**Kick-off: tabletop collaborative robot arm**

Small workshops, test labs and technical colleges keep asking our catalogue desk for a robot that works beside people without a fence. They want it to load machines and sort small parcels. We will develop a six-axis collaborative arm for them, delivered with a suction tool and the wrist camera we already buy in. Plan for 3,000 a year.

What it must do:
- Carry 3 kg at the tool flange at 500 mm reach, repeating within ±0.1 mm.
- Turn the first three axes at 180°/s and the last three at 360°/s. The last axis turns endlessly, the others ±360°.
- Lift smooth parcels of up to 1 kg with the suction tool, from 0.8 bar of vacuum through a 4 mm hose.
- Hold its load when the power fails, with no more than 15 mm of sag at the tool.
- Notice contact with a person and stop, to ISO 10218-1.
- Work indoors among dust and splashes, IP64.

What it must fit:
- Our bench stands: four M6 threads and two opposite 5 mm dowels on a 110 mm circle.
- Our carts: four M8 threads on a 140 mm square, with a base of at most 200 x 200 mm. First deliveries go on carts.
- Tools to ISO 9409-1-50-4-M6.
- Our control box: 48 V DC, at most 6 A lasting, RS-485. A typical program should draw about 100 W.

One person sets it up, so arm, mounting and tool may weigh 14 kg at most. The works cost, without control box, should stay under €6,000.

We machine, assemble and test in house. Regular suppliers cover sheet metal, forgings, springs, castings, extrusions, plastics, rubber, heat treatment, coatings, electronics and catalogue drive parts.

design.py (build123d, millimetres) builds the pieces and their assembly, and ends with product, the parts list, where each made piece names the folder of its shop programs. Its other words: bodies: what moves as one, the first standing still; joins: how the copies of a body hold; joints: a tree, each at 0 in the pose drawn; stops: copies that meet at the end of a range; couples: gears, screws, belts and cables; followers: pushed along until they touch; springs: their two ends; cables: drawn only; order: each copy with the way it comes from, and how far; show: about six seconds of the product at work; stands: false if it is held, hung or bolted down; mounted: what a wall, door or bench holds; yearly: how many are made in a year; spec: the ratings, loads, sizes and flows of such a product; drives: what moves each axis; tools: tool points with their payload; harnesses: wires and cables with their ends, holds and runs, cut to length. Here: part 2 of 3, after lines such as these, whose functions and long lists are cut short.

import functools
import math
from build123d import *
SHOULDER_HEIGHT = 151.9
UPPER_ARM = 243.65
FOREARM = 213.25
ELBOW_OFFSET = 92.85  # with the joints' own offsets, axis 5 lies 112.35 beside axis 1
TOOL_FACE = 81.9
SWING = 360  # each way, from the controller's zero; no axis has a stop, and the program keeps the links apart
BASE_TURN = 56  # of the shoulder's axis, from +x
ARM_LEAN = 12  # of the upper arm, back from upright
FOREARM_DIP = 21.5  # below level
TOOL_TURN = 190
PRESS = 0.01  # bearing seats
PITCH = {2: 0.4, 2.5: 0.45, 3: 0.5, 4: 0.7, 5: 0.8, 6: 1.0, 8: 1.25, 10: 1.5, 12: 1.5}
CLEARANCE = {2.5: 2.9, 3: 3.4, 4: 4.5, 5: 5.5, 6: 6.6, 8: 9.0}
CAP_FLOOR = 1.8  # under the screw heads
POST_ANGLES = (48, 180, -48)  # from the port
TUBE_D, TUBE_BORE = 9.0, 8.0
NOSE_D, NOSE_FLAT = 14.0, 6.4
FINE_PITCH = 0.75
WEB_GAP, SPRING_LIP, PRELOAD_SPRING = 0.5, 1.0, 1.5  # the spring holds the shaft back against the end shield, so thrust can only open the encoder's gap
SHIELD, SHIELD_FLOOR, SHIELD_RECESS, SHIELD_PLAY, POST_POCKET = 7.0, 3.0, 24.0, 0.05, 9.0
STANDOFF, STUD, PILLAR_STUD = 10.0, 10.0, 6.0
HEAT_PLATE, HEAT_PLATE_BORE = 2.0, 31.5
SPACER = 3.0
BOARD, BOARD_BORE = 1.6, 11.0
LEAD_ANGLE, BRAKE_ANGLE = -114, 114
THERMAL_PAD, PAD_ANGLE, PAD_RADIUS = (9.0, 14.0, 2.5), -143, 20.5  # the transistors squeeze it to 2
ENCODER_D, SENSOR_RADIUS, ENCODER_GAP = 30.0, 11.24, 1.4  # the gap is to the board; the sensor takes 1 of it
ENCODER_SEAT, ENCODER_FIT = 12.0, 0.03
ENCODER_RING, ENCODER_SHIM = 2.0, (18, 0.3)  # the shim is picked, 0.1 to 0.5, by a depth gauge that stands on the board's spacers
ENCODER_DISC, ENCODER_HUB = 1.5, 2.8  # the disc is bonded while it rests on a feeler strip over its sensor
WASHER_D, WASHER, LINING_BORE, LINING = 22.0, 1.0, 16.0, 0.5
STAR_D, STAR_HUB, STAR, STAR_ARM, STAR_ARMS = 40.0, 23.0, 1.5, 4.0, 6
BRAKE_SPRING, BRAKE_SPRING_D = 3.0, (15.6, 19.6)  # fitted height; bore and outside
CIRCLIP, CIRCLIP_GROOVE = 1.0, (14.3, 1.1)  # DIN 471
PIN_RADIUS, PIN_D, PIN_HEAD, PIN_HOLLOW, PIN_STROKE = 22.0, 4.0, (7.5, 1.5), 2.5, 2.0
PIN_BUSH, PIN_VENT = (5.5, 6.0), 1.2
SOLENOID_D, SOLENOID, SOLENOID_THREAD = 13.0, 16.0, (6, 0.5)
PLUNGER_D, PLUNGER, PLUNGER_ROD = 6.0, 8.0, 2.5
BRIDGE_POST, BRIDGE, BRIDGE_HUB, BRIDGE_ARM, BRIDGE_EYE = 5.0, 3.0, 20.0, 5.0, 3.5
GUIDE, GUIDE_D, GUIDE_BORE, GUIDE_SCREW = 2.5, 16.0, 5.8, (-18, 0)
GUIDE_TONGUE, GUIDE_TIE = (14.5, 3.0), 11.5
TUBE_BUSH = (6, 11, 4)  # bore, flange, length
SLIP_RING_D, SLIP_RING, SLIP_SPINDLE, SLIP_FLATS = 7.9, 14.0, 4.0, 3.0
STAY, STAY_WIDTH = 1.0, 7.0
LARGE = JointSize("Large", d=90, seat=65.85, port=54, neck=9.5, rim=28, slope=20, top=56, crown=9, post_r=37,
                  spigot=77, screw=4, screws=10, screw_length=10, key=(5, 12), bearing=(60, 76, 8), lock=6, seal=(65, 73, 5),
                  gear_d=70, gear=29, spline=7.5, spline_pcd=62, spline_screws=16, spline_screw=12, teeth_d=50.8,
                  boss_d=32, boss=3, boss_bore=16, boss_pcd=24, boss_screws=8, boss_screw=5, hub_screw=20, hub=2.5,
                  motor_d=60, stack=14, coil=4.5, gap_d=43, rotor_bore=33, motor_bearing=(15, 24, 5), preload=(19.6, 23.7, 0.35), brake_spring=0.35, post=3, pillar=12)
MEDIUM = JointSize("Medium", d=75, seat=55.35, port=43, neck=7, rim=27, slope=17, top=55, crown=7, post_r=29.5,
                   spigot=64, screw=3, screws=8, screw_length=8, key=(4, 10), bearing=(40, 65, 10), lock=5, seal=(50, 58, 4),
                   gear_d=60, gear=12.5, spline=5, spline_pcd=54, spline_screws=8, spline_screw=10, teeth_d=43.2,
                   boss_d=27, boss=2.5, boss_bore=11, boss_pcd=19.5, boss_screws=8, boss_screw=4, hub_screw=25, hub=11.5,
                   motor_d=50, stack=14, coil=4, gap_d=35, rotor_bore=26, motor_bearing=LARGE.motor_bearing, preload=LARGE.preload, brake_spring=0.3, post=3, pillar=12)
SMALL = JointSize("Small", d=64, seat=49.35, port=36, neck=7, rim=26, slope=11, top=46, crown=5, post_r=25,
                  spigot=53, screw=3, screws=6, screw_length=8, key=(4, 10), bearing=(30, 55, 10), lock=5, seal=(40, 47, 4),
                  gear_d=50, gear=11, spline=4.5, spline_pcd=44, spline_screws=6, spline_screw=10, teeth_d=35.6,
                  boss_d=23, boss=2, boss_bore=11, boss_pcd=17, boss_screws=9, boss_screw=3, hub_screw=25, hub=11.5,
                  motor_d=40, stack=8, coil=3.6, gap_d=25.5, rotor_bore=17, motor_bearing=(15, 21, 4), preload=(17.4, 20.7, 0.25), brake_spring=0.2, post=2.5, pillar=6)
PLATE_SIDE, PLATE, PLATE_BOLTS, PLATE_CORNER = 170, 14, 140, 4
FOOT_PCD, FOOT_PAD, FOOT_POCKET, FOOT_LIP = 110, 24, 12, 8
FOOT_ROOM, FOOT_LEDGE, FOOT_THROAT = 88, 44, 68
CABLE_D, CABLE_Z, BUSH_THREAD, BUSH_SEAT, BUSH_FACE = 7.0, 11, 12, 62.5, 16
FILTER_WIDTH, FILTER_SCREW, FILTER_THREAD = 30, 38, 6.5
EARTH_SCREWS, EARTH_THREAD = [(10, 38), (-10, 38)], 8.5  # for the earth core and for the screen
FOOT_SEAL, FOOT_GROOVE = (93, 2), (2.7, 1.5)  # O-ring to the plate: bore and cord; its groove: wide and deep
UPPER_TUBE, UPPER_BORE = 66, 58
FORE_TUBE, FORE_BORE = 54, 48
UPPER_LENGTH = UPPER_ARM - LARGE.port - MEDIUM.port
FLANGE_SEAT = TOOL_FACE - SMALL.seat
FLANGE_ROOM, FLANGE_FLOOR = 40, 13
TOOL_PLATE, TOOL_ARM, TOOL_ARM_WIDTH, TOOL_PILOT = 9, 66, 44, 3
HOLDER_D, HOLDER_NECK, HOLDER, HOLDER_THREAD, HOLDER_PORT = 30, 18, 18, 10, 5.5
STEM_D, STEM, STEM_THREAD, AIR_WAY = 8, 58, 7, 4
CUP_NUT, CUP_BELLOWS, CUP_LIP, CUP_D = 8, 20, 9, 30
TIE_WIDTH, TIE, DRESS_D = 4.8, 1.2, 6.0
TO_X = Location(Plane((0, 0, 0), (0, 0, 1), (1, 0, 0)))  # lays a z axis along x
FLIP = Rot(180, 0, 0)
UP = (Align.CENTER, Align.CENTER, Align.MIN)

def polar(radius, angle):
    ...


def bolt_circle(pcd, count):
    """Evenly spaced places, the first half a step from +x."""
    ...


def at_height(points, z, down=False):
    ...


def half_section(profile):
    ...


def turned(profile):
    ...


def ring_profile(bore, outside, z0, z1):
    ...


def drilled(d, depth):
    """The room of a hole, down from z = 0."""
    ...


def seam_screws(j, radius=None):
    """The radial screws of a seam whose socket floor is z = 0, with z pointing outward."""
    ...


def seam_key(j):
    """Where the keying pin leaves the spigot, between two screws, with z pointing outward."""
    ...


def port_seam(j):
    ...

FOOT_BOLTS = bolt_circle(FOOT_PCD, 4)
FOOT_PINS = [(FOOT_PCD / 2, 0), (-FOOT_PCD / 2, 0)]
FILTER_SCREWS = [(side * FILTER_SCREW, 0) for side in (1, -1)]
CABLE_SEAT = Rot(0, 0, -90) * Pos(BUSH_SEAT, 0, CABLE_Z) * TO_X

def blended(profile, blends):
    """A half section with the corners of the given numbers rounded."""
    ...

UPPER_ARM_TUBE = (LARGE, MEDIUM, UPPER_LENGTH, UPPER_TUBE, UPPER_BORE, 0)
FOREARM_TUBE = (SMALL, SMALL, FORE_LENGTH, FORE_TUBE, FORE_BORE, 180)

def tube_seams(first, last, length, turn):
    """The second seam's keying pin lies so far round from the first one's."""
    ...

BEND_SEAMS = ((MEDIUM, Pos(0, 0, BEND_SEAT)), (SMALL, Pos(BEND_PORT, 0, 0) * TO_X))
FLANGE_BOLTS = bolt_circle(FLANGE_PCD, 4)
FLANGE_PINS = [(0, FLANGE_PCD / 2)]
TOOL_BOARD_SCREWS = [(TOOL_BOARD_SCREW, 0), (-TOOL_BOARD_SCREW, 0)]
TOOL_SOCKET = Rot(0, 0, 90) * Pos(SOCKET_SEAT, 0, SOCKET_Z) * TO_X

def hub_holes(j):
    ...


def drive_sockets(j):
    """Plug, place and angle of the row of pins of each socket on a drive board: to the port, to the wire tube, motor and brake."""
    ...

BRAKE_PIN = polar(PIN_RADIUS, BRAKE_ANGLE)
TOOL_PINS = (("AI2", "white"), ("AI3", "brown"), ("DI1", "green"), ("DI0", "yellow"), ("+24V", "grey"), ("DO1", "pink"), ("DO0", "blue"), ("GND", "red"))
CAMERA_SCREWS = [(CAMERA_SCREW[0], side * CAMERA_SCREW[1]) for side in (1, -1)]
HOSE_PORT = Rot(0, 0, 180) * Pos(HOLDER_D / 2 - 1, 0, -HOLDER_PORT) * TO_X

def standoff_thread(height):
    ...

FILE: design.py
def make_roller_ring(j, outer):
    """A ring of the crossed roller bearing; the rollers are one ridge on the inner ring."""
    bore, outside, width = j.bearing
    track, roller, mid = (bore + outside) / 4 - 0.25, 0.27 * width, width / 2
    if outer:
        return turned([(track + 0.25, 0), (outside / 2, 0, 0.5), (outside / 2, width, 0.5), (track + 0.25, width), (track + 0.25, mid + roller), (track + 0.25 + roller, mid), (track + 0.25, mid - roller)])
    return turned([(bore / 2, 0, 0.5), (track - 0.25, 0), (track - 0.25, mid - roller), (track + 0.15, mid - roller), (track + 0.15 + roller, mid), (track + 0.15, mid + roller),
                   (track - 0.25, mid + roller), (track - 0.25, width), (bore / 2, width, 0.5)])


def make_seal(j):
    lip, case, high = j.seal[0] / 2, j.seal[1] / 2, j.seal[2]
    return turned([(lip + 0.8, 0), (case, 0), (case, high, 0.3), (case - 1, high), (case - 1, 1), (lip + 1.6, 1), (lip + 0.9, high - 0.6), (lip, high - 0.6), (lip, high - 1.2)])


def make_circular_spline(j):
    with BuildPart() as spline:
        revolve(half_section([(j.teeth_d / 2 + 0.1, j.gear_top - j.spline), (j.gear_d / 2, j.gear_top - j.spline, 0.3), (j.gear_d / 2, j.gear_top, 0.3), (j.teeth_d / 2 + 0.1, j.gear_top)]), Axis.Z)
        with Locations(at_height(bolt_circle(j.spline_pcd, j.spline_screws), j.gear_top)):
            Hole(CLEARANCE[3] / 2)
    return spline.part


def make_flexspline(j):
    cup, web = j.teeth_d / 2 - 0.1, j.clamp_z - 0.5
    with BuildPart() as spline:
        revolve(half_section([(j.boss_bore / 2, j.boss_z, 0.3), (j.boss_d / 2, j.boss_z), (j.boss_d / 2, web), (cup, web, 0.3), (cup, j.gear_top), (cup - 0.6, j.gear_top),
                              (cup - 0.6, j.clamp_z), (j.boss_bore / 2, j.clamp_z)]), Axis.Z)
        with Locations(at_height(hub_holes(j), j.clamp_z)):
            Hole(CLEARANCE[j.boss_screw] / 2)
    return spline.part


def make_wave_generator(j):
    rim, low = j.teeth_d / 2 - 0.8, j.gear_top - j.spline
    with BuildPart() as cam:
        with BuildSketch(Plane.XY.offset(low)):
            Circle(rim)
            with BuildSketch(mode=Mode.SUBTRACT):
                Circle(NOSE_D / 2)
                with Locations((NOSE_FLAT + 0.03, 0)):
                    Rectangle(3, NOSE_D, align=(Align.MIN, Align.CENTER), mode=Mode.SUBTRACT)
        extrude(amount=j.spline)
        for z in (low, j.gear_top - 0.8):  # the gap between the thin bearing's rings
            revolve(half_section(ring_profile(2 * rim - 8, 2 * rim - 2, z, z + 0.8)), Axis.Z, mode=Mode.SUBTRACT)
    return cam.part


def make_stator(j):
    with BuildPart() as stack:
        revolve(half_section(ring_profile(j.gap_d, j.motor_d, j.stack_z, j.stack_top)), Axis.Z)
        with Locations((0, 0, j.stack_z)), PolarLocations(j.gap_d / 2, 12 if j is SMALL else 18):
            Box(2.4, 1.2, j.stack, align=UP, mode=Mode.SUBTRACT)
    return stack.part


def make_windings(j):
    inner, outer = j.coil_r
    with BuildPart() as windings:
        for z, high in ((j.stack_z, -j.coil), (j.stack_top, j.coil)):
            revolve(half_section([(inner, z), (outer, z), (outer, z + high, 1), (inner, z + high, 1)]), Axis.Z)
    return windings.part


def make_rotor(j):
    outside = j.gap_d - 1
    with BuildPart() as rotor:
        revolve(half_section([(j.rotor_bore / 2, j.stack_z - 0.5, 0.3), (outside / 2, j.stack_z - 0.5), (outside / 2, j.stack_top + 0.5), (j.rotor_bore / 2, j.stack_top + 0.5)]), Axis.Z)
        with Locations((0, 0, j.stack_z - 0.5)), PolarLocations(outside / 2, 14 if j is SMALL else 20):
            Box(4, 0.5, j.stack + 1, align=UP, mode=Mode.SUBTRACT)
    return rotor.part


def wavy_strip(bore, outside, sheet, heights, closed):
    """A flat strip round the axis, through these (angle, height) of its underside."""
    edges = [Edge.make_spline([Vector(*polar(d / 2, angle), z) for angle, z in heights], periodic=closed) for d in (bore, outside)]
    with BuildPart() as strip:
        extrude(Face.make_surface_from_curves(*edges), amount=sheet, dir=(0, 0, 1))
    return strip.part


def make_preload_spring(bore, outside, sheet):
    """Three waves, at the working height."""
    return wavy_strip(bore, outside, sheet, [(a, (PRELOAD_SPRING - sheet) * math.cos(math.radians(1.5 * a)) ** 2) for a in range(0, 360, 10)], True)


def make_brake_spring(j):
    """Three turns of three and a half waves, crest on crest, at the working height."""
    turns, waves, heights = 3, 3.5, []
    for k in range(-3, round(8 * waves * turns) + 4):
        turn = k / (8 * waves)
        low, high = (BRAKE_SPRING * min(max((turn + half) / turns, 0), 1) for half in (-0.48, 0.48))
        heights.append((360 * turn, low + (high - low - j.brake_spring) * math.sin(math.pi * waves * turn) ** 2))
    return wavy_strip(*BRAKE_SPRING_D, j.brake_spring, heights, False)


def make_circlip():
    inner, back, lug, gap = CIRCLIP_GROOVE[0] / 2, 2.2, 3.6, 3.3
    with BuildPart() as ring:
        with BuildSketch():
            with Locations((0, 0.2 * back)):
                Circle(inner + 0.8 * back)
            Rectangle(3 * gap, inner + lug, align=(Align.CENTER, Align.MAX))
            Circle(inner + lug, mode=Mode.INTERSECT)
            Circle(inner, mode=Mode.SUBTRACT)
            Rectangle(gap, inner + 2 * lug, align=(Align.CENTER, Align.MAX), mode=Mode.SUBTRACT)
            with Locations((0, -8.4)), GridLocations(2 * gap, 0, 2, 1):
                Circle(0.85, mode=Mode.SUBTRACT)
        extrude(amount=CIRCLIP)
    return ring.part


def make_flat_washer(bore, outside, thick):
    return turned(ring_profile(bore, outside, 0, thick))


def make_o_ring(bore, cord):
    with BuildPart() as ring:
        Torus((bore + cord) / 2, cord / 2)
    return ring.part


def make_pin_bush():
    return turned(ring_profile(PIN_D, PIN_BUSH[0] + 2 * PRESS, -PIN_BUSH[1], 0))


def make_tube_bush():
    bore, flange, length = TUBE_BUSH
    seat = (TUBE_BORE + 4 * PRESS) / 2
    with BuildPart() as bush:
        revolve(blended([(bore / 2, -1), (flange / 2, -1), (flange / 2, 0), (seat, 0), (seat, length - 1, 0.3), (bore / 2, length - 1)], {0: 1}), Axis.Z)
    return bush.part


def make_motor_encoder_ring():
    return turned([(ENCODER_SEAT / 2, 0, 0.2), (ENCODER_D / 2, 0), (ENCODER_D / 2, ENCODER_RING), (ENCODER_SEAT / 2, ENCODER_RING)])


def make_output_encoder_disc():
    bore, hub = (TUBE_D + ENCODER_FIT) / 2, TUBE_D / 2 + 0.75
    return turned([(bore, 0, 0.2), (ENCODER_D / 2, 0), (ENCODER_D / 2, ENCODER_DISC), (hub, ENCODER_DISC, 0.6), (hub, ENCODER_HUB), (bore, ENCODER_HUB)])


PLUNGER_TOP = HEAT_PLATE + SOLENOID - 1 - PIN_STROKE


def make_solenoid():
    """The chamber's lower end is the pole, and its upper end stops the plunger."""
    rod, chamber, nose, top = PLUNGER_ROD / 2 + 0.05, PLUNGER_D / 2 + 0.05, SOLENOID_THREAD[0] / 2, HEAT_PLATE + SOLENOID
    pole, stop = PLUNGER_TOP - PLUNGER - 0.2, PLUNGER_TOP + PIN_STROKE
    return turned([(rod, 0), (nose, 0), (nose, HEAT_PLATE), (SOLENOID_D / 2, HEAT_PLATE), (SOLENOID_D / 2, top, 0.5), (rod, top), (rod, stop), (chamber, stop), (chamber, pole), (rod, pole)])


def make_solenoid_plunger():
    """Its tail is the button that frees the brake by hand."""
    rod, core, low = PLUNGER_ROD / 2, PLUNGER_D / 2, PLUNGER_TOP - PLUNGER
    tip, tail = SHIELD - SHIELD_FLOOR + PIN_HEAD[1] - STANDOFF, HEAT_PLATE + SOLENOID + 0.5
    return turned([(0, tip), (rod, tip, 0.3), (rod, low), (core, low), (core, PLUNGER_TOP), (rod, PLUNGER_TOP), (rod, tail, 0.3), (0, tail)])


def make_thermal_pad():
    with BuildPart() as pad:
        Box(*THERMAL_PAD, align=UP)
    return pad.part


def make_slip_ring_case():
    return turned([(0, -SLIP_RING), (SLIP_RING_D / 2, -SLIP_RING, 0.3), (SLIP_RING_D / 2, 0), (TUBE_D / 2, 0), (TUBE_D / 2, 0.5), (SLIP_SPINDLE / 2 + 0.05, 0.5), (SLIP_SPINDLE / 2 + 0.05, 2 - SLIP_RING), (0, 2 - SLIP_RING)])


def make_slip_ring_spindle():
    with BuildPart() as spindle:
        revolve(half_section(ring_profile(0, SLIP_SPINDLE, 2.1 - SLIP_RING, 2.5)), Axis.Z)
        with Locations((0, 0, 0.6)), GridLocations(0, SLIP_FLATS + 2, 1, 2):
            Box(SLIP_SPINDLE, 2, 2, align=UP, mode=Mode.SUBTRACT)
    return spindle.part


def make_cable_bush():
    return turned([(CABLE_D / 2, -9), (BUSH_THREAD / 2, -9, 0.5), (BUSH_THREAD / 2, 0), (7.5, 0), (7.5, 3, 0.6), (5.5, 3), (5, 7), (CABLE_D / 2, 7)])


def make_tool_socket():
    with BuildPart() as socket:
        revolve(half_section([(0, -6), (4, -6, 0.3), (4, 0), (5, 0), (5, 1.5, 0.3), (4, 1.5), (4, 8, 0.3), (3, 8), (3, 2), (0, 2)]), Axis.Z)
        with Locations(at_height([(0, 0), *bolt_circle(3.8, 7)], 2)):
            Cylinder(0.3, 4.5, align=UP)
    return socket.part


def make_hose_fitting():
    with BuildPart() as fitting:
        revolve(half_section([(0, -4), (2.5, -4), (2.5, 0), (4, 0), (4, 12), (3, 12), (3, 13), (4, 13), (4, 14.5), (0, 14.5)]), Axis.Z)
        with BuildSketch(Plane.XY.offset(1.5)):
            RegularPolygon(4.2, 6, major_radius=False, rotation=30)
        extrude(amount=5)
        Hole(1.25)
        with Locations((0, 0, 14.5)):
            add(drilled(4, 10), mode=Mode.SUBTRACT)
    return fitting.part


def make_cup_fitting():
    with BuildPart() as fitting:
        with BuildSketch():
            RegularPolygon(6.5, 6, major_radius=False)
        extrude(amount=-CUP_NUT)
        Hole(STEM_D / 2)
    return fitting.part


def make_cup_bellows():
    folds = [(CUP_D / 2 - 0.5 if k % 2 else CUP_D / 2 - 3, -CUP_BELLOWS * k / 6) for k in range(7)]
    return turned([(STEM_D / 2, 0), *folds, *[(r - 1.5, z) for r, z in folds[:0:-1]], (STEM_D / 2, -1.5)])


def make_cup_lip():
    return turned([(CUP_D / 2 - 4.5, 0), (CUP_D / 2 - 1, 0), (CUP_D / 2 - 1, -3), (CUP_D / 2 - 2.5, -4), (CUP_D / 2 + 1.5, -CUP_LIP), (CUP_D / 2 + 0.5, -CUP_LIP), (CUP_D / 2 - 4.5, -4)])


CAMERA_BOX = [(34, 0), (TOOL_ARM, 0), (TOOL_ARM - 2, 22), (TOOL_ARM - 12, 38), (34, 42)]
CAMERA_HEAD = [(27, 0), (27, -22), (12, -22), (12, -38), (TOOL_ARM - 2, -54), (TOOL_ARM - 2, 0)]
CAMERA_LAMP = [(TOOL_ARM - 2, -1), (TOOL_ARM - 2, -58), (TOOL_ARM + 19, -56), (TOOL_ARM + 19, -16), (TOOL_ARM + 13, 4), (TOOL_ARM + 1, 4), (TOOL_ARM + 1, -1)]


def camera_case(outline, width):
    with BuildPart() as case:
        extrude(half_section(outline), amount=width / 2, both=True)
        fillet(case.edges().filter_by(Axis.Y).filter_by(lambda e: abs(e.center().Z) > 10), 5)
    return case.part


def make_camera_processor():
    with BuildPart() as case:
        add(camera_case(CAMERA_BOX, TOOL_ARM_WIDTH - 4))
        with Locations(at_height(CAMERA_SCREWS, 50)):
            CounterBoreHole(CLEARANCE[4] / 2, 4, 40)
    return case.part


def make_camera_head():
    with BuildPart() as case:
        add(camera_case(CAMERA_HEAD, TOOL_ARM_WIDTH - 4))
        with Locations(CAMERA_SCREWS):
            add(drilled(4, 9), mode=Mode.SUBTRACT)
        with Locations(case.faces().filter_by(GeomType.PLANE).sort_by(Axis.Z)[0]):  # the lens looks down at the cup
            Cylinder(9, 4, mode=Mode.SUBTRACT)
    return case.part


def make_camera_lamp():
    return camera_case(CAMERA_LAMP, TOOL_ARM_WIDTH)


def make_cable_tie(d):
    """Drawn tight round a tube of diameter d and the cable and hose that lie on its +x side."""
    def loop(grow):
        big, small, apart = d / 2 + grow, DRESS_D + grow, d / 2 + 1
        angle = math.degrees(math.acos((big - small) / apart))
        (ax, ay), (bx, by) = polar(big, angle), polar(small, angle)
        with BuildSketch() as area:
            with BuildLine():
                ThreePointArc((ax, ay), (-big, 0), (ax, -ay))
                Line((ax, -ay), (apart + bx, -by))
                ThreePointArc((apart + bx, -by), (apart + small, 0), (apart + bx, by))
                Line((apart + bx, by), (ax, ay))
            make_face()
        return area.sketch
    with BuildPart() as tie:
        extrude(loop(TIE), amount=TIE_WIDTH / 2, both=True)
        with Locations((d / 2 + DRESS_D + 3.5, 0)):
            Box(5, 6, TIE_WIDTH + 2.4)
        extrude(loop(0), amount=TIE_WIDTH, both=True, mode=Mode.SUBTRACT)
    return tie.part


# ---------------------------------------------------------------- The list of pieces

GREY, BLUE, BRIGHT = "#737577 paint", "#a3c6e6 plastic", "aluminium"
WROUGHT, CAST = "aluminium 6061-T6", "aluminium A356"
PIECES = {}


def made(name, material, finish, **more):
    PIECES[name] = {"folder": name.lower().replace(" ", "_"), "material": material, "finish": finish, **more}


def bought(name, sold_as, material=None, finish=None, grams=None, **more):
    PIECES[name] = {"bought": sold_as, **({"material": material, "finish": finish, "grams": grams} if material else {}), **more}


def thread(d, start, end, male=False, pitch=None, at=(0, 0)):
    return {"male": male, "d": d, "pitch": pitch or PITCH[d], "from": [*at, start], "to": [*at, end]}


def standoff(name, d, height, stud=STUD):
    bought(name, f"male-female hexagon standoff M{d:g} x {height:g} + {stud:g}, steel", "steel", "zinc steel", round(0.06 * d * height + 0.3, 1),
           threads=[thread(d, 0, -stud, male=True), thread(d, height, height - standoff_thread(height))])


# Catalogue data. Gear: frame size, N m on average, at repeated peak and in an emergency stop, grams of its three parts. Motor: N m, amps, grams of its three parts.
# Main bearing: kN, grams. Brake spring: N as fitted, free height.
# With linings of friction 0.35 at a radius of 9.6, the brakes slip at 71, 35 and 11 N m at the joint; each joint is tested for this, within 15%.
# The loaded arm asks 38, 18 and 5.3 N m; a stop puts 101, 50 and 16 N m on a gear of 70% efficiency; 0.2 of wear takes 10 to 13% of the torque.
CATALOGUE = {LARGE: ((20, 49, 82, 147, (90, 38, 72)), (0.65, 5.5, (108, 70, 62)), (8.68, (48, 42)), (105, 5.0)),
             MEDIUM: ((17, 27, 37, 71, (50, 14, 36)), (0.42, 4.4, (69, 43, 49)), (10.6, (93, 67)), (52, 4.6)),
             SMALL: ((14, 7.7, 19, 31, (30, 9, 21)), (0.1, 1.7, (30, 30, 20)), (8.36, (71, 49)), (17, 4.7))}

for j, ((frame_size, average, peak, momentary, gear_grams), (torque, amps, motor_grams), (static_load, ring_grams), (brake_force, free_height)) in CATALOGUE.items():
    made(f"{j.name} housing", CAST, GREY, inside=BRIGHT, threads=[thread(j.thread, j.end, j.bearing_z, pitch=FINE_PITCH)])
    made(f"{j.name} cap", "PP", BLUE)
    made(f"{j.name} gasket", "foam", "#66686a plastic")
    made(f"{j.name} slide ring", "PTFE", "black plastic", flexible=True)
    made(f"{j.name} flat ring", "rubber NBR", "black rubber")
    made(f"{j.name} output flange", "aluminium 7075-T6", BRIGHT)
    made(f"{j.name} output hub", "alloy steel 42CrMo4", "blackened steel")
    made(f"{j.name} clamp ring", "steel C45", "blackened steel")
    made(f"{j.name} wire tube", "stainless steel 304", "stainless steel")
    made(f"{j.name} lock ring", "steel C45", "blackened steel", threads=[thread(j.thread, j.end, j.bearing_z, True, FINE_PITCH)])
    made(f"{j.name} motor shaft", "steel C45", "blackened steel")
    made(f"{j.name} end shield", WROUGHT, BRIGHT)
    made(f"{j.name} heat sink plate", "aluminium 5052-H32", BRIGHT)
    made(f"{j.name} drive board", "FR4", "green")
    made(f"{j.name} bridge", "aluminium 5052-H32", BRIGHT)
    gear = f"strain wave reducer, {'long' if j is LARGE else 'short'} cup component set {frame_size}, hollow, 100 to 1, {average} N m, peak {peak} N m, momentary {momentary} N m"
    for part, material, grams in zip(("circular spline", "flexspline", "wave generator"), ("ductile iron", "alloy steel", "bearing steel"), gear_grams):
        bought(f"{j.name} {part}", gear, material, "bright steel", grams)
    motor = f"frameless torque motor {j.motor_d} x {j.stack}, bore {j.rotor_bore}, {torque} N m, 48 V {amps} A"
    for part, material, finish, grams in zip(("stator", "windings", "rotor"), ("laminated silicon steel", "copper, potted", "steel ring with neodymium magnets"), ("steel", "copper", "nickel"), motor_grams):
        bought(f"{j.name} {part}", motor, material, finish, grams)
    for part, grams in zip(("outer", "inner"), ring_grams):
        bought(f"{j.name} main bearing {part} ring", "crossed roller bearing {} x {} x {}, split outer ring, {} kN".format(*j.bearing, static_load), "bearing steel", "ground steel", grams)
    bought(f"{j.name} output seal", "rotary shaft seal {} x {} x {}, nbr".format(*j.seal), "rubber", "black rubber", j.seal[0] // 12)
    bought(f"{j.name} brake spring", "crest-to-crest wave spring {} x {} x {}, 3 turns, free height {}, {} N at {}".format(*BRAKE_SPRING_D, j.brake_spring, free_height, brake_force, BRAKE_SPRING),
           "stainless spring steel", "stainless steel", round(2.9 * j.brake_spring, 1), flexible=True)

made("Adapter plate", WROUGHT, "#232c4d anodised")
made("Foot", CAST, BRIGHT)
made("Upper arm tube", WROUGHT, BRIGHT)
made("Forearm tube", WROUGHT, BRIGHT)
made("Elbow bend", CAST, GREY, inside=BRIGHT)
made("Tool flange", WROUGHT, BRIGHT)
made("Brake star", "stainless steel 420", "ground steel")
made("Friction washer", "stainless steel 304", "stainless steel")
made("Brake pin", "alloy steel 42CrMo4", "blackened steel")
made("Brake pin spring", "spring steel", "bright steel")
made("Wire guide", "PA6", "black plastic")
made("Slip ring stay", "stainless steel 304", "stainless steel")
made("Filter board", "FR4", "green")
made("Tool board", "FR4", "green")
made("Tool plate", WROUGHT, BRIGHT, threads=[thread(HOLDER_THREAD, -TOOL_PLATE, TOOL_PILOT)])
made("Stem holder", WROUGHT, "black anodised", threads=[thread(HOLDER_THREAD, 2.5, TOOL_PLATE + 1, True), thread(STEM_D, -HOLDER, STEM_THREAD + 2 - HOLDER)])
made("Stem", "alloy steel 42CrMo4", "#5a4030 paint", threads=[thread(STEM_D, 0, STEM_THREAD, True), thread(STEM_D, -STEM, -STEM - STEM_THREAD, True)])

bought("Seam screw M4", "ISO7380 M4x10")
bought("Seam screw M3", "ISO7380 M3x8")
bought("Gear screw M3x12", "ISO4762 M3x12")
bought("Gear screw M3x10", "ISO4762 M3x10")
bought("Hub screw M5", "ISO4762 M5x20")
bought("Hub screw M4", "ISO4762 M4x25")
bought("Hub screw M3", "ISO4762 M3x25")
bought("Foot bolt", "ISO4762 M6x35")
bought("Earth screw", "ISO4762 M4x8")
bought("Guide screw", "ISO7380 M2.5x6")
bought("Foot seal", "ORING {}x{}".format(*FOOT_SEAL))
bought("Foot pin", "ISO2338 5x16")
bought("Filter screw", "ISO4762 M3x10")
bought("Tool board screw", "ISO7380 M2.5x8")
bought("Tool screw", "ISO4762 M6x16")
bought("Tool pin", "ISO2338 6x12")
bought("Camera screw", "ISO4762 M4x25")
MOTOR_BEARINGS = {LARGE.motor_bearing: "6802", SMALL.motor_bearing: "6702"}
# The springs match the wave generators' thrust at peak torque, 56 and 17 N; under them the bearings last 41,000 and 38,000 hours at top speed
for j, ring_grams, preload_force, free_height in ((LARGE, (4.4, 3), 60, 2.85), (SMALL, (2.1, 1.3), 20, 2.55)):
    standoff(f"Standoff M{j.post}", j.post, STANDOFF)
    standoff(f"Bridge post M{j.post}", j.post, BRIDGE_POST)
    standoff(f"Pillar M{j.post}", j.post, j.pillar, PILLAR_STUD)
    bought(f"Spacer M{j.post}", f"aluminium spacer, plain, M{j.post} x 3", "aluminium", BRIGHT, 0.1)
    bought(f"Cap screw M{j.post}", f"self-sealing button head screw M{j.post} x 6", "stainless steel", "stainless steel", round(0.06 * j.post ** 2, 1), threads=[thread(j.post, 0, -6, True)])
    bought(f"Seam pin {j.key[0]}", "hardened dowel pin {} m6 x {}, steel, ISO 8734".format(*j.key), "hardened steel", "ground steel", round(0.0062 * j.key[0] ** 2 * j.key[1], 1))
    number = MOTOR_BEARINGS[j.motor_bearing]
    for part, grams in zip(("outer", "inner"), ring_grams):
        bought(f"Motor bearing {number} {part} ring", "ball bearing {}-2RS, {} x {} x {}".format(number, *j.motor_bearing), "bearing steel", "ground steel", grams)
    bought(f"Preload spring {number}", "wave spring washer {} x {} x {}, free height {}, {} N at {}".format(*j.preload, free_height, preload_force, PRELOAD_SPRING),
           "spring steel", "bright steel", j.preload[2], flexible=True)
for part, grams in (("outer", 0.8), ("inner", 0.5)):
    bought(f"Tube bearing {part} ring", "ball bearing 679, 9 x 14 x 3", "bearing steel", "ground steel", grams)
# The solenoid pulls in for 0.1 s on the full 48 V (880 ampere-turns, 2.8 N over its 2.2 gap), and holds on 15% of that (0.5 W)
for part, grams in (("Brake solenoid", 11), ("Solenoid plunger", 2.3)):
    bought(part, "tubular push solenoid 13 x 16, 96 ohm, 12 V 1.5 W lasting, pulses to 48 V, stroke 2", "steel", "zinc steel", grams)
PIECES["Brake solenoid"]["threads"] = [thread(SOLENOID_THREAD[0], HEAT_PLATE, 0, True, SOLENOID_THREAD[1])]
bought("Brake lining", "moulded friction lining ring 16 x 22 x 0.5, friction 0.35 dry on steel", "phenolic friction material", "#4a3f35 plastic", 0.2)
bought("Brake circlip", "shaft circlip DIN 471 15 x 1, groove 14.3 x 1.1", "spring steel", "blackened steel", 0.72)
bought("Brake pin bush", "wrapped composite bush 4 x 5.5 x 6", "steel, lined with bronze and PTFE", "bronze", 0.5)
bought("Tube bush", "flanged nylon cable bush 6 x 8 x 4", "PA6", "white plastic", 0.15)
CODE = "axial, nonius 32/31 pole pairs of 1.28, absolute 18 bit"
bought("Motor encoder ring", f"magnetic encoder disc 12 x 30 x 2, {CODE}", "steel with bonded ferrite", "dark grey paint", 7)
bought("Output encoder disc", f"magnetic encoder disc 9 x 30 with hub, {CODE}", "steel with bonded ferrite", "dark grey paint", 6)
bought("Encoder shim", "shim ring 12 x 18 x 0.3, steel, DIN 988", "steel", "bright steel", 0.33)
bought("Thermal pad", "thermal gap pad 9 x 14 x 2.5, self-adhesive", "silicone", "#c9a0b4 plastic", 0.7)
for part, grams in (("case", 2), ("spindle", 1)):
    bought(f"Slip ring {part}", "capsule slip ring 7.9 x 14, 4 tracks, 2 A, gold on gold", "plastic", "black plastic", grams)
bought("Cable bush", "cord grip M12, low head, for 7 mm cable", "PA6", "black plastic", 2, threads=[thread(BUSH_THREAD, 0, -9, True)])
bought("Tool socket", "circular connector M8, 8 pins, front mount, with leads", "brass", "nickel", 4, threads=[thread(8, 0, -6, True, 1)])
bought("Hose fitting", "push-in fitting M5, for 4 mm tube", "brass", "nickel", 4, threads=[thread(5, 0, -4, True)])
SUCTION_CUP, CAMERA = "modular bellows suction cup 30 mm, M8 female", "wrist camera with processor and lamp, 5 V 4 W"
bought("Cup fitting", SUCTION_CUP, "aluminium", "black paint", 2, threads=[thread(STEM_D, 0, -CUP_NUT)])
bought("Cup bellows", SUCTION_CUP, "TPE", "#9cc455 plastic", 4)
bought("Cup lip", SUCTION_CUP, "TPE", "#55627e plastic", 2)
bought("Camera processor", CAMERA, "ABS", "#d8d3cb plastic", 50)
bought("Camera head", CAMERA, "aluminium", "#aaa49e paint", 95, threads=[thread(4, 0, -9, at=place) for place in CAMERA_SCREWS])
bought("Camera lamp", CAMERA, "PC", "#ebe8e0 plastic", 30)
bought("Upper arm tie", "cable tie 4.8 x 300", "pa66", "black plastic", 2, flexible=True)
bought("Forearm tie", "cable tie 4.8 x 250", "pa66", "black plastic", 1.7, flexible=True)

# ---------------------------------------------------------------- Frames: each joint's case and its output

FOOT = Pos(0, 0, PLATE)
OUT_1 = FOOT * Pos(0, 0, SHOULDER_HEIGHT)
CASE_1 = OUT_1 * Rot(0, 0, BASE_TURN)
OUT_2 = CASE_1 * port_seam(LARGE) * Pos(0, 0, LARGE.seat)
CASE_2 = OUT_2 * Rot(0, 0, ARM_LEAN)
UPPER = CASE_2 * port_seam(LARGE)
CASE_3 = CASE_2 * Pos(UPPER_ARM, 0, 0) * Rot(0, 0, 180)
OUT_3 = CASE_3 * Rot(0, 0, 90 - ARM_LEAN - FOREARM_DIP)
BEND = OUT_3 * Pos(0, 0, -ELBOW_OFFSET)
FORE = BEND * BEND_SEAMS[1][1]
CASE_4 = BEND * Pos(FOREARM, 0, 0) * Rot(0, 180, 0)
WRIST = Pos(0, 0, -SMALL.seat - SMALL.port) * TO_X
OUT_4 = CASE_4 * Rot(0, 0, -FOREARM_DIP)
CASE_5 = OUT_4 * WRIST
OUT_5 = CASE_5 * Rot(0, 0, -90)
CASE_6 = OUT_5 * WRIST
OUT_6 = CASE_6 * Rot(0, 0, TOOL_TURN)
TOOL = OUT_6 * Pos(0, 0, -TOOL_FACE)

LINKS = ("foot", "shoulder link", "upper arm", "forearm", "first wrist link", "second wrist link", "tool end")
PLACES, BODIES = {}, {link: [] for link in LINKS}
JOINS, JOINTS, INNER_JOINTS, COUPLES, FOLLOWERS, DRIVES, STOPS, SPRINGS = [], [], [], [], [], [], [], []
ELECTRICS = []  # each joint's board, housing, wire guide, tie pillar, windings and solenoid, and the pieces after which their leads are laid and plugged


def point(frame, x=0.0, y=0.0, z=0.0):
    return [round(v, 4) for v in (frame * Pos(x, y, z)).position]


def way(frame, x=0.0, y=0.0, z=1.0):
    return [round(v, 6) for v in ((frame * Pos(x, y, z)).position - frame.position).normalized()]


def put(name, body, place):
    """Places a copy, or a list of copies, on a body, and gives its name."""
    if isinstance(place, list):
        return [put(name, body, each) for each in place]
    PLACES.setdefault(name, []).append(place)
    BODIES.setdefault(body, []).append(f"{name}-{len(PLACES[name])}")
    return BODIES[body][-1]


def fit(copies, frame=None, travel=0):
    """A step of the order: the copies come along the frame's z, from above or (travel below zero) from underneath."""
    step = {"put": copies if isinstance(copies, list) else [copies]}
    return {**step, "from": way(frame, z=travel), "travel": abs(travel)} if travel else step


def group(name, *steps):
    return {"group": name, "steps": list(steps)}


def output_seam(j, out):
    return out * Pos(0, 0, -j.seat)


def key_seam(j, seam, body, spigot):
    """The step that presses a seam's keying pin into its spigot."""
    place = seam * seam_key(j)
    pin = put(f"Seam pin {j.key[0]}", body, place * Pos(0, 0, -j.key_depth))
    JOINS.append([pin, spigot, "press"])
    return fit(pin, place, 15)


def keyed_tube(name, body, frame, sizes):
    first, last, length, _, _, turn = sizes
    tube = put(name, body, frame)
    return group(name.lower(), fit(tube), *(key_seam(j, frame * seam, body, tube) for j, seam in tube_seams(first, last, length, turn)))

def build_joint(number, name, j, case, out, angle):
    """Places one joint's pieces, lists its hinges and drives, and gives the steps that build it aside and that close its cap."""
    parent, child = LINKS[number - 1:number + 1]
    case_moves = number <= 2
    on_case, on_out = (child, parent) if case_moves else (parent, child)
    on_rotor, on_star, on_pin, on_plunger = (f"{name} {part}" for part in ("rotor", "brake star", "brake pin", "plunger"))

    def sized(body, frame, *parts):
        return [put(f"{j.name} {part}", body, frame) for part in parts]

    def raised(z, frame=case):
        return frame * Pos(0, 0, z)

    def on_posts(z):
        return [case * Rot(0, 0, a) * Pos(j.post_r, 0, z) for a in POST_ANGLES]

    housing, stator, windings, spline, lock, shield = sized(on_case, case, "housing", "stator", "windings", "circular spline", "lock ring", "end shield")
    flange, hub, flexspline, clamp, tube = sized(on_out, out, "output flange", "output hub", "flexspline", "clamp ring", "wire tube")
    shaft, rotor, cam = sized(on_rotor, case, "motor shaft", "rotor", "wave generator")
    seal = put(f"{j.name} output seal", on_case, raised(j.end))
    main = [put(f"{j.name} main bearing {ring} ring", body, raised(j.bearing_z)) for ring, body in (("outer", on_case), ("inner", on_out))]
    bearing = MOTOR_BEARINGS[j.motor_bearing]
    front, rear = ([put(f"Motor bearing {bearing} {ring} ring", body, raised(z)) for ring, body in (("outer", on_case), ("inner", on_rotor))] for z in (j.front_z, j.rear_z))
    steady = [put(f"Tube bearing {ring} ring", body, raised(j.steady_z)) for ring, body in (("outer", on_case), ("inner", on_out))]
    preload = put(f"Preload spring {bearing}", on_case, raised(j.preload_z))
    tube_bush = put("Tube bush", on_out, raised(j.recess_z))
    gear_screws = put(f"Gear screw M3x{j.spline_screw}", on_case, [case * p for p in at_height(bolt_circle(j.spline_pcd, j.spline_screws), j.gear_top - j.spline, down=True)])
    hub_screws = put(f"Hub screw M{j.boss_screw}", on_out, [out * p for p in at_height(hub_holes(j), j.recess_z, down=True)])

    # The star turns with the shaft until the pin catches it, and then slips between its linings
    seat, *washers = put("Friction washer", on_rotor, [raised(j.clutch_z), raised(j.star_z - LINING - WASHER), raised(j.circlip_z - WASHER)])
    linings = put("Brake lining", on_rotor, [raised(j.star_z - LINING), raised(j.star_z + STAR)])
    star = put("Brake star", on_star, raised(j.star_z) * Rot(0, 0, BRAKE_ANGLE + 180 / STAR_ARMS))
    brake_spring = put(f"{j.name} brake spring", on_rotor, raised(j.clutch_z + WASHER))
    circlip = put("Brake circlip", on_rotor, raised(j.circlip_z))
    shim = put("Encoder shim", on_rotor, raised(j.ring_z - ENCODER_SHIM[1]))
    motor_ring = put("Motor encoder ring", on_rotor, raised(j.ring_z))
    output_disc = put("Output encoder disc", on_out, raised(j.board_top + ENCODER_GAP))
    brake, spring_z = case * Pos(*BRAKE_PIN), j.shield_top - PIN_BUSH[1]
    pin_bush = put("Brake pin bush", on_case, raised(j.shield_top, brake))
    pin = put("Brake pin", on_pin, raised(j.shield_top, brake))
    pin_spring = put("Brake pin spring", on_case, raised(spring_z, brake))
    solenoid = put("Brake solenoid", on_case, raised(j.plate_z, brake))
    plunger = put("Solenoid plunger", on_plunger, raised(j.plate_z, brake))

    standoffs = put(f"Standoff M{j.post}", on_case, on_posts(j.deck))
    plate = put(f"{j.name} heat sink plate", on_case, raised(j.plate_z))
    pad = put("Thermal pad", on_case, case * Rot(0, 0, PAD_ANGLE) * Pos(PAD_RADIUS, 0, j.plate_z + HEAT_PLATE))
    spacers = put(f"Spacer M{j.post}", on_case, on_posts(j.plate_z + HEAT_PLATE))
    board = put(f"{j.name} drive board", on_case, raised(j.board_z))
    bridge_posts = put(f"Bridge post M{j.post}", on_case, on_posts(j.board_top))
    bridge = put(f"{j.name} bridge", on_case, raised(j.bridge_top - BRIDGE))
    pillars = put(f"Pillar M{j.post}", on_case, on_posts(j.bridge_top))
    cap = put(f"{j.name} cap", on_case, case)
    gasket = put(f"{j.name} gasket", on_case, case * j.rim_plane.location)
    cap_screws = put(f"Cap screw M{j.post}", on_case, on_posts(j.pillar_top + CAP_FLOOR))

    JOINS.extend([a, b, "glue"] for a, b in ((stator, housing), (rotor, shaft), (cam, shaft), (clamp, tube), (motor_ring, shaft), (output_disc, tube),
                                             *zip(linings, washers), (pad, plate), (gasket, housing)))
    JOINS.extend([a, b, "press"] for a, b in ((seal, lock), (main[1], hub), (front[1], shaft), (rear[1], shaft), (steady[1], tube), (pin_bush, shield), (tube_bush, tube)))
    steps = [group(f"{name} motor shaft", fit(shaft), fit(rotor, case, 45), fit(front, case, -18), fit(rear, case, 25)),
             group(f"{name} wire tube", fit(tube), fit(clamp, case, -30)),
             group(f"{name} output", fit(hub), fit(main, case, -20), fit(flexspline, case, 15), fit(f"@{name} wire tube", case, 50)),
             group(f"{name} lock ring", fit(lock), fit(seal, case, -10)),
             group(f"{name} flange", fit(flange), key_seam(j, output_seam(j, out), on_out, flange)),
             group(f"{name} end shield", fit(shield), fit(pin_bush, case, 10)),
             group(f"{name} lower washer", fit(washers[0]), fit(linings[0], case, 5)),
             group(f"{name} upper washer", fit(washers[1]), fit(linings[1], case, -5)),
             group(f"{name} joint", fit(housing), fit([stator, windings], case, 70), fit(preload, case, 70), fit(f"@{name} motor shaft", case, 80),
                   fit(f"@{name} end shield", case, 50), fit(standoffs, case, 50),
                   fit(spline, case, -45), fit(gear_screws, case, -50), fit(cam, case, -45), fit(f"@{name} output", case, -100),
                   fit(f"@{name} lock ring", case, -15), fit(f"@{name} flange", case, -20), fit(hub_screws, case, -45), fit(tube_bush, case, -15),
                   *(fit(part, case, 45) for part in (pin_spring, pin, seat, brake_spring, f"@{name} lower washer", star, f"@{name} upper washer")),
                   {"put": [circlip], "in_place": "opened"},
                   *(fit(part, case, 35) for part in (plate, [solenoid, plunger], pad, spacers, shim, motor_ring, board, bridge_posts, output_disc, steady, bridge, pillars)))]
    endless = angle is None
    if endless:
        capsule = put("Slip ring case", on_out, raised(j.tube_top, out))
        JOINS.append([capsule, tube, "glue"])
        steps[-1]["steps"].append(fit([capsule, put("Slip ring spindle", on_case, raised(j.tube_top))], case, 30))
    guide = put("Slip ring stay" if endless else "Wire guide", on_case, raised(j.bridge_top))
    guide_screw = put("Guide screw", on_case, case * Pos(*GUIDE_SCREW, j.bridge_top + (STAY if endless else GUIDE)))
    steps[-1]["steps"] += [fit(guide, case, 20), fit(guide_screw, case, 20)]

    hinge = {"type": "hinge", "at": point(case, z=j.bearing_top), "axis": way(case)}
    JOINTS.append({"name": name, "on": parent, "moves": child, **hinge, **({} if endless else {"range": [-SWING - angle, SWING - angle]})})
    INNER_JOINTS.append({"name": on_rotor, "on": on_case, "moves": on_rotor, **hinge})
    INNER_JOINTS.append({"name": on_star, "on": on_rotor, "moves": on_star, **hinge, "at": point(case, z=j.star_z), "holds_by": [linings[0], star]})
    INNER_JOINTS.extend({"name": body, "type": "slide", "on": on_case, "moves": body, "at": point(brake, z=z), "axis": way(case), "range": [0, PIN_STROKE]}
                        for body, z in ((on_plunger, j.plate_z), (on_pin, j.shield_top)))
    FOLLOWERS.append({"joint": on_pin, "between": [pin, plunger], "toward": 1})
    COUPLES.append({"follows": on_rotor, "drive": name, "ratio": 100 if case_moves else -100, "between": [cam, flexspline], "unit": True})
    STOPS.extend([{"joint": on_plunger, "at": 0, "between": [plunger, pin]}, {"joint": on_plunger, "at": PIN_STROKE, "between": [plunger, solenoid]}])
    SPRINGS.append({"copy": pin_spring, "from": [on_case, point(brake, z=spring_z)], "to": [on_pin, point(brake, z=j.shield_top)]})
    rated, peak, speed = {LARGE: (45, 56, 180), MEDIUM: (22, 28, 180), SMALL: (7, 12, 360)}[j]  # rated: within motor and gear at 70% efficiency; peak: the controller's limit
    DRIVES.append({"joint": name, "by": [stator, rotor], "rated": rated, "peak": peak, "speed": speed, "brake": True})
    DRIVES.append({"joint": on_plunger, "by": [solenoid, plunger], "rated": 2, "peak": 2.8, "speed": 100})
    ELECTRICS.append((board, housing, guide, pillars[-1], windings, solenoid, standoffs[0], guide_screw))
    return steps, [fit(gasket, case, 45), fit(cap, case, 50), fit(cap_screws, case, 20)]


def close_seam(j, seam, body):
    """The screws of a seam, one by one, and the two rings that are stretched over them."""
    screws = [fit(put(f"Seam screw M{j.screw}", body, seam * place), seam * place, 15) for place in seam_screws(j)]
    rings = [put(f"{j.name} {ring} ring", body, seam * Rot(0, 0, 180)) for ring in ("slide", "flat")]  # the slit lies away from the pin's slot
    JOINS.append([*rings, "press"])  # the rubber ring grips by its own stretch
    return screws + [{"put": [ring], "in_place": "opened"} for ring in rings]


AXES = [("base", LARGE, CASE_1, OUT_1, BASE_TURN - 90),
        ("shoulder", LARGE, CASE_2, OUT_2, ARM_LEAN - 90),
        ("elbow", MEDIUM, CASE_3, OUT_3, -90 - ARM_LEAN - FOREARM_DIP),
        ("wrist 1", SMALL, CASE_4, OUT_4, 90 - FOREARM_DIP),
        ("wrist 2", SMALL, CASE_5, OUT_5, -90),
        ("wrist 3", SMALL, CASE_6, OUT_6, None)]
JOINT_STEPS, CAP_STEPS = zip(*(build_joint(number, *axis) for number, axis in enumerate(AXES, 1)))


FILTER_FRAME = FOOT * Pos(0, 0, FOOT_LEDGE - SPACER) * Rot(0, 180, 0)
TOOL_BOARD = TOOL * Pos(0, 0, FLANGE_FLOOR + SPACER)
HOLDER_FRAME = TOOL * Pos(0, 0, -TOOL_PLATE)
CUP = HOLDER_FRAME * Pos(0, 0, -HOLDER - STEM)
UPPER_TIES = [UPPER * Rot(0, 0, -115) * Pos(0, 0, z) for z in (88, 124)]
FORE_TIE = FORE * Rot(0, 0, 190) * Pos(0, 0, 72)

FOOT_STEPS = [
    fit(put("Foot", "foot", FOOT)),
    fit(put("Cable bush", "foot", FOOT * CABLE_SEAT), FOOT * CABLE_SEAT, 20),
    fit(put("Earth screw", "foot", [FOOT * p for p in at_height(EARTH_SCREWS, FOOT_LEDGE - 0.8, down=True)]), FOOT, -55),  # a ring terminal lies under each head
    fit(put("Spacer M3", "foot", [FOOT * p for p in at_height(FILTER_SCREWS, FOOT_LEDGE - SPACER)]), FOOT, -50),
    fit(put("Filter board", "foot", FILTER_FRAME), FOOT, -50),
    fit(put("Filter screw", "foot", [FILTER_FRAME * p for p in at_height(FILTER_SCREWS, BOARD)]), FOOT, -55),
    fit(put("Foot seal", "foot", FOOT * Pos(0, 0, FOOT_GROOVE[1] / 2)), FOOT, -10),
    fit("@base joint", CASE_1, 30), *close_seam(LARGE, output_seam(LARGE, OUT_1), "foot")]

ARM_STEPS = [
    fit("@shoulder joint", CASE_2, 30), *close_seam(LARGE, output_seam(LARGE, OUT_2), "shoulder link"),
    fit("@upper arm tube", UPPER, 30), *close_seam(LARGE, UPPER, "upper arm"),
    fit("@elbow joint", UPPER, 30), *close_seam(MEDIUM, CASE_3 * port_seam(MEDIUM), "upper arm"),
    fit(put("Elbow bend", "forearm", BEND), BEND, -30), *close_seam(MEDIUM, output_seam(MEDIUM, OUT_3), "forearm"),
    fit("@forearm tube", FORE, 30), *close_seam(SMALL, FORE, "forearm"),
    fit("@wrist 1 joint", FORE, 30), *close_seam(SMALL, CASE_4 * port_seam(SMALL), "forearm"),
    fit("@wrist 2 joint", OUT_4, -30), *close_seam(SMALL, output_seam(SMALL, OUT_4), "first wrist link"),
    fit("@wrist 3 joint", OUT_5, -30), *close_seam(SMALL, output_seam(SMALL, OUT_5), "second wrist link"),
    fit("@tool flange", TOOL, -30), *close_seam(SMALL, output_seam(SMALL, OUT_6), "tool end"),
    *(step for steps in CAP_STEPS for step in steps)]

ORDER = [
    *(step for steps in JOINT_STEPS for step in steps),
    group("tool flange", fit(put("Tool flange", "tool end", TOOL)),
          fit(put("Spacer M2.5", "tool end", [TOOL * p for p in at_height(TOOL_BOARD_SCREWS, FLANGE_FLOOR)]), TOOL, 35),
          fit(put("Tool board", "tool end", TOOL_BOARD), TOOL, 35),
          fit(put("Tool board screw", "tool end", [TOOL_BOARD * p for p in at_height(TOOL_BOARD_SCREWS, BOARD)]), TOOL, 35),
          fit(put("Tool socket", "tool end", TOOL * TOOL_SOCKET), TOOL * TOOL_SOCKET, 15)),
    group("foot", *FOOT_STEPS),
    keyed_tube("Upper arm tube", "upper arm", UPPER, UPPER_ARM_TUBE),
    keyed_tube("Forearm tube", "forearm", FORE, FOREARM_TUBE),
    group("suction tool", fit(put("Stem holder", "tool end", HOLDER_FRAME)),
          fit(put("Stem", "tool end", HOLDER_FRAME * Pos(0, 0, -HOLDER)), TOOL, -15),
          fit([put("Cup fitting", "tool end", CUP), put("Cup bellows", "tool end", CUP * Pos(0, 0, -CUP_NUT)), put("Cup lip", "tool end", CUP * Pos(0, 0, -CUP_NUT - CUP_BELLOWS))], TOOL, -15)),
    fit(put("Adapter plate", "foot", Pos())),
    fit(put("Foot pin", "foot", at_height(FOOT_PINS, PLATE - 11)), FOOT, 20),
    fit("@foot", FOOT, 30),
    # The base joint is turned by hand to bring its port away from the key
    *({"put": [put("Foot bolt", "foot", FOOT * Pos(x, y, FOOT_PAD))], "path": [[0, 0, 60], [x, y, 0]]} for x, y in FOOT_BOLTS),
    *ARM_STEPS,
    fit(put("Tool pin", "tool end", [TOOL * p for p in at_height(FLANGE_PINS, -6)]), TOOL, -15),
    fit(put("Tool plate", "tool end", TOOL), TOOL, -20),
    fit(put("Tool screw", "tool end", [TOOL * p for p in at_height(FLANGE_BOLTS, -TOOL_PLATE, down=True)]), TOOL, -25),
    fit("@suction tool", TOOL, -25),
    fit(put("Hose fitting", "tool end", HOLDER_FRAME * HOSE_PORT), HOLDER_FRAME * HOSE_PORT, 25),
    fit([put("Camera head", "tool end", HOLDER_FRAME), put("Camera lamp", "tool end", HOLDER_FRAME), put("Camera processor", "tool end", TOOL)], TOOL * TO_X, 60),
    fit(put("Camera screw", "tool end", [TOOL * p for p in at_height(CAMERA_SCREWS, 10)]), TOOL, 60),
    {"put": put("Upper arm tie", "upper arm", UPPER_TIES), "in_place": "tied"},
    {"put": put("Forearm tie", "forearm", [FORE_TIE]), "in_place": "tied"}]

JOINS += [["Foot pin-1", "Adapter plate-1", "press"], ["Foot pin-2", "Adapter plate-1", "press"], ["Tool pin-1", "Tool flange-1", "press"],
          ["Upper arm tie-1", "Upper arm tube-1", "tie"], ["Upper arm tie-2", "Upper arm tube-1", "tie"], ["Forearm tie-1", "Forearm tube-1", "tie"]]


# ---------------------------------------------------------------- Wiring
# 48 V comes from the control box's 600 W supply by the arm cable, passes the filter board and goes from drive board to drive board,
# twisted with the RS-485 pair as a star quad; a slip ring takes all four across the endless last axis to the tool board.
# The supply gives 12.5 A for the peaks of a move; the controller's power limit keeps the lasting draw under 6 A, which every wire and plug of the chain bears.
# Under the wrists' shallow caps each pole has two wires and two 3 A contacts for this
# Fuses: 6 A time-lag on the filter board for the chain, one on each drive board for that drive, and 1 A ahead of each brake and of the slip ring.
# Each drive board makes 5 V and 3.3 V (0.3 A), drives its motor by three half bridges (J3) and holds its brake off by two switches in series (J4).
# It has two channels that check each other: the controller reads the motor's encoder and the monitor the output's; each reads the currents,
# reports on the bus by its own transceiver, and can alone stop the bridge and drop the brake. The tool board makes 12 or 24 V, 0.6 A for the M8 socket.
# The stop button is on the control box's pendant: the drives ramp to rest, then the 48 V is cut and the springs set the brake pins.
# The box holds the braking resistor; the arm cable's earth core and its screen are screwed to the foot.
# The camera has 5 V by its own USB cable, and the cup its vacuum by a hose; both run outside the arm.

BUS = (("+48V_IN", "red"), ("GND", "black"), ("BUS_A", "white"), ("BUS_B", "green"))
BUS_PINS = {"Nano-Fit 2x2": ((1,), (2,), (3,), (4,)), "JST PHD 2x4": ((1, 3), (2, 4), (7,), (8,))}
TOOL_FEED = ((5,), (6,), (7,), (8,))  # the fused ways of a wrist board's socket J2
PHASES = (("U", "yellow"), ("V", "blue"), ("W", "brown"))
MOTOR_LEADS = {LARGE: (21.5, 45), MEDIUM: (19.5, 43), SMALL: (19, 38)}  # free lengths: to a dab of glue clear of the brake star, and on to the plug
TO_GUIDE = {LARGE: 25, MEDIUM: 17, SMALL: 14}  # free lengths from socket J2 to the wire guide's tie
TO_SOCKET = {LARGE: 27, MEDIUM: 22, SMALL: 16}  # and from the tie on the pillar to socket J1
HARNESSES = []


def plug(board, ref, **more):
    return {"board": board, "ref": ref, **more}


def leads(copy, frame, pitch):
    """A bought unit's own wires, which leave it along the frame's z."""
    return {"on": copy, "by": "lead", "at": point(frame), "out": way(frame), "row": way(frame, 0, 1, 0), "pitch": pitch}


def harness(name, after, first, second, route, wires, holds=None, pins=None, cover=None):
    """Each wire is (net, size and colour, amps); it goes from pin to like pin, unless pins gives each net's pins at the two ends."""
    like = [(pin,) for pin in range(1, len(wires) + 1)]
    run = ["a", *route, "b"]
    HARNESSES.append({"name": name, "after": after, "ends": {"a": first, "b": second}, "holds": holds or {}, "runs": [{"via": run, "cover": cover} if cover else run],
                      "wires": [[net, f"a.{a}", f"b.{b}", size, amps / len(starts)] for (net, size, amps), starts, ends in zip(wires, *(pins or (like, like))) for a, b in zip(starts, ends)]})


def bus_wires(gauge, amps, supply="+48V_IN"):
    """Fine-stranded wire that bears twisting."""
    return [(net if k else supply, f"AWG{gauge if k < 2 else 26} PTFE flex {colour}", amps if k < 2 else 0.05) for k, (net, colour) in enumerate(BUS)]


def over_plugs(j):
    return j.board_top + (14.5 if j is SMALL else 20)


def port_hold(number):
    """The tie on a pillar, between a joint's port and its socket J1"""
    _, j, case, _, _ = AXES[number - 1]
    return {"tie": ELECTRICS[number - 1][3], "at": point(case * Rot(0, 0, POST_ANGLES[-1]), j.post_r, j.eye_r + 1.5, j.bridge_top + 2), "along": way(case)}


def guide_hold(number):
    """The tie on a joint's wire guide, between its socket J2 and its wire tube"""
    _, j, case, _, _ = AXES[number - 1]
    return {"tie": ELECTRICS[number - 1][2], "at": point(case, GUIDE_TIE, 0, j.bridge_top + GUIDE + 1.7), "along": way(case, 1, 0, 0)}


def to_port_socket(number):
    _, j, case, _, _ = AXES[number - 1]
    _, x, y, _ = drive_sockets(j)["J1"]
    return point(case, x + 1, y - 4, over_plugs(j))


def through_port(number):
    _, j, case, _, _ = AXES[number - 1]
    return [point(case, j.port - 2, 0, 1), point(case, j.wire_r, 0, j.deck + 3), point(case, j.wire_r, -2, j.board_top + 1), point(case, *polar(j.wire_r, -21), j.board_top + 3.5)]


def through_tube(number):
    _, j, case, _, _ = AXES[number - 1]
    return [point(case, z=j.tube_top), point(case, z=j.gear_top), point(case, z=j.recess_z)]


def joint_lead(name, number, socket, plugged, hold, route, amps, supply="+48V_IN"):
    """A joint's own lead. It is threaded, pinned at J2 and tested on the bench; on the arm only its far plug is handled."""
    j, (board, *_, last) = AXES[number - 1][1], ELECTRICS[number - 1]
    pins = BUS_PINS[drive_sockets(j)["J2"][0]]
    harness(name, last, plug(board, "J2", fitted_in_place=True), plug(*socket, after=plugged), [TO_GUIDE[j], "guide", *route], bus_wires(20 if j is LARGE else 24, amps, supply),
            {"guide": guide_hold(number), "far": {**hold, "after": plugged}}, (pins, pins), "twisted")


for (name, j, case, _, _), (board, housing, _, _, windings, solenoid, first, last) in zip(AXES, ELECTRICS):
    side, wall = case * Rot(0, 0, LEAD_ANGLE), j.room_r - 1.7
    to_wall, to_plug = MOTOR_LEADS[j]
    harness(f"{name} motor", first, leads(windings, side * Pos(j.coil_r[1] - 1, 0, j.ledge - 1) * Rot(0, 50, 0), 1.4), plug(board, "J3", after=last, fitted_in_place=True),
            [to_wall, point(side, wall - 3.5, 0, j.ledge + 2.5), "dab", to_plug, point(side, wall, 0, j.board_top + 6), point(case, -4, 7 - j.board_r, over_plugs(j))],
            [(net, f"AWG{24 if j is SMALL else 20} PTFE {colour}", CATALOGUE[j][1][1]) for net, colour in PHASES],
            {"dab": {"by": "glue", "on": housing, "at": point(side, wall, 0, j.deck + 8), "along": way(case)}})
    harness(f"{name} brake", last, leads(solenoid, case * Pos(*BRAKE_PIN) * Pos(4.8, 0, j.plate_z + HEAT_PLATE + SOLENOID), 1), plug(board, "J4"),
            [22, point(case, 1.5, 20.5, j.board_top + 14.5)], [("+48V_BRAKE", "AWG28 PTFE red", 0.5), ("BRAKE", "AWG28 PTFE blue", 0.5)])

BOARDS = [board for board, *_ in ELECTRICS]
joint_lead("foot to base", 1, ("Filter board-1", "J2"), "@base joint", {"tie": "Filter board-1", "at": point(FILTER_FRAME, 0, -FILTER_WIDTH / 2 - 1.5, BOARD / 2), "along": [-1, 0, 0]},
           [190, *through_tube(1), point(FOOT, 18, -12, 54), "far", 48, point(FOOT, -18, -18, 30), point(FOOT, -16, -11, 21)], 6, "+48V_IN>+48V")
joint_lead("base to shoulder", 2, (BOARDS[0], "J1"), "@shoulder joint", port_hold(1), [190, *through_tube(2), *through_port(1), "far", TO_SOCKET[LARGE], to_port_socket(1)], 6)
harness("shoulder to elbow", "@upper arm tube", plug(BOARDS[1], "J1"), plug(BOARDS[2], "J1", after="@elbow joint"),
        [TO_SOCKET[LARGE], to_port_socket(2), "near", 150, *through_port(2)[::-1], "tape", 148, *through_port(3), "far", TO_SOCKET[MEDIUM], to_port_socket(3)], bus_wires(20, 6),
        {"near": port_hold(2), "far": {**port_hold(3), "after": "@elbow joint"},
         "tape": {"by": "tape", "on": "Upper arm tube-1", "at": point(UPPER, UPPER_BORE / 2 - 1.8, 0, UPPER_LENGTH / 2), "along": way(UPPER)}}, cover="twisted")
joint_lead("elbow to wrist 1", 3, (BOARDS[3], "J1"), "@wrist 1 joint", port_hold(4),
           [360, *through_tube(3), point(BEND, 12, 0, 11), point(FORE), *through_port(4), "far", TO_SOCKET[SMALL], to_port_socket(4)], 5.5)
joint_lead("wrist 1 to wrist 2", 4, (BOARDS[4], "J1"), "@wrist 2 joint", port_hold(5), [146, *through_tube(4), *through_port(5), "far", TO_SOCKET[SMALL], to_port_socket(5)], 3.8)
joint_lead("wrist 2 to wrist 3", 5, (BOARDS[5], "J1"), "@wrist 3 joint", port_hold(6), [146, *through_tube(5), *through_port(6), "far", TO_SOCKET[SMALL], to_port_socket(6)], 2.1)
harness("wrist 3 to slip ring", "Guide screw-6", plug(BOARDS[5], "J2", keyed="colour"), leads("Slip ring spindle-1", CASE_6 * Pos(0, 0, SMALL.tube_top + 2.5), 0.9),
        [27, point(CASE_6, 9, 3, over_plugs(SMALL))], bus_wires(26, 0.4, "+48V_TOOL"), pins=(TOOL_FEED, BUS_PINS["Nano-Fit 2x2"]), cover="twisted")
harness("slip ring to tool", "Guide screw-6", leads("Slip ring case-1", OUT_6 * Pos(0, 0, SMALL.tube_top - SLIP_RING) * FLIP, 0.9), plug("Tool board-1", "J1", fitted_in_place=True),
        [110, *through_tube(6)[1:], point(TOOL, 7, -2, FLANGE_SEAT - 5), point(TOOL, 11, -10, FLANGE_SEAT - 3)], bus_wires(26, 0.4, "+48V_TOOL>+48V_IN"), cover="twisted")
harness("tool socket", "Tool socket-1", plug("Tool board-1", "J2", fitted_in_place=True), leads("Tool socket-1", TOOL * TOOL_SOCKET * Pos(0, 0, -6) * FLIP, 0.8),
        [30, point(TOOL, 0, 9, 29), point(TOOL, 0, 15, 21)], [(net, f"AWG28 PTFE {colour}", 0.6 if net in ("+24V", "GND") else 0.1) for net, colour in TOOL_PINS])
ARM_CORES = [(net, colour, 6 if k < 2 else 0.05) for k, (net, colour) in enumerate(BUS)]
HARNESSES.append({
    "name": "arm cable", "after": "Filter screw-1",
    "ends": {"box": {"by": "open", "at": [0, -115, 4], "out": [0, 0.77, 0.64]}, "jacket": {"by": "strip", "at": point(FOOT, 0, -36, CABLE_Z), "along": [0, 1, 0]},
             "filter": plug("Filter board-1", "J1", keyed="single-row housing", fitted_in_place=True),
             **{end: {"on": f"Earth screw-{k}", "by": "ring M4", "at": point(FOOT, *place, FOOT_LEDGE), "out": [0, -1, 0], "row": [0, 0, -1]}
                for k, (end, place) in enumerate(zip(("earth", "screen"), EARTH_SCREWS), 1)}},
    "holds": {"grip": {"by": "Cable bush-1", "at": point(FOOT * CABLE_SEAT), "along": [0, 1, 0]}},
    "runs": [["box", 58, "grip", 26.6, "jacket"], {"via": ["jacket", 44, point(FOOT, 8, -16, 14), "filter"], "cover": "twisted"},
             ["jacket", 79, point(FOOT, 4, 10, 22), "earth"], ["jacket", 79, point(FOOT, -4, 10, 22), "screen"]],
    "cables": [{"kind": "2x2x0.5 + 0.5 screened twisted-pair cable with drain wire, white", "d": CABLE_D, "from": "box", "to": "jacket",
                "cores": [[net, str(pin), str(pin), colour, amps] for pin, (net, colour, amps) in enumerate([*ARM_CORES, ("PE", "green-yellow", 0), ("SCREEN", "grey", 0)], 1)]}],
    "wires": [[net, f"jacket.{pin}", f"filter.{pin}", f"0.5 mm2 {colour}", amps] for pin, (net, colour, amps) in enumerate(ARM_CORES, 1)]
    + [["PE", "jacket.5", "earth.1", "0.5 mm2 green-yellow"], ["SCREEN", "jacket.6", "screen.1", "0.5 mm2 grey"]]})


def dress(d, finish, beside, proud, start, end):
    """A line outside the arm: under the forearm's tie, round the elbow and under the upper arm's ties, lying beside the others."""
    def tied(body, tie, tube):
        return [body, point(tie, tube / 2 + proud, beside), way(tie, z=-1)]
    bow = [["forearm", [-8, -8, 385 + beside], [0.75, -0.62, 0.2]], ["forearm", [52, -34 - proud, 386 + beside], [1, 0.1, -0.1]], ["upper arm", [104 + proud, 15, 368 + beside], [0.45, 0.75, -0.45]]]
    return {"d": d, "finish": finish, "through": [*start, tied("forearm", FORE_TIE, FORE_TUBE), *bow, *(tied("upper arm", tie, UPPER_TUBE) for tie in UPPER_TIES[::-1]), *end]}
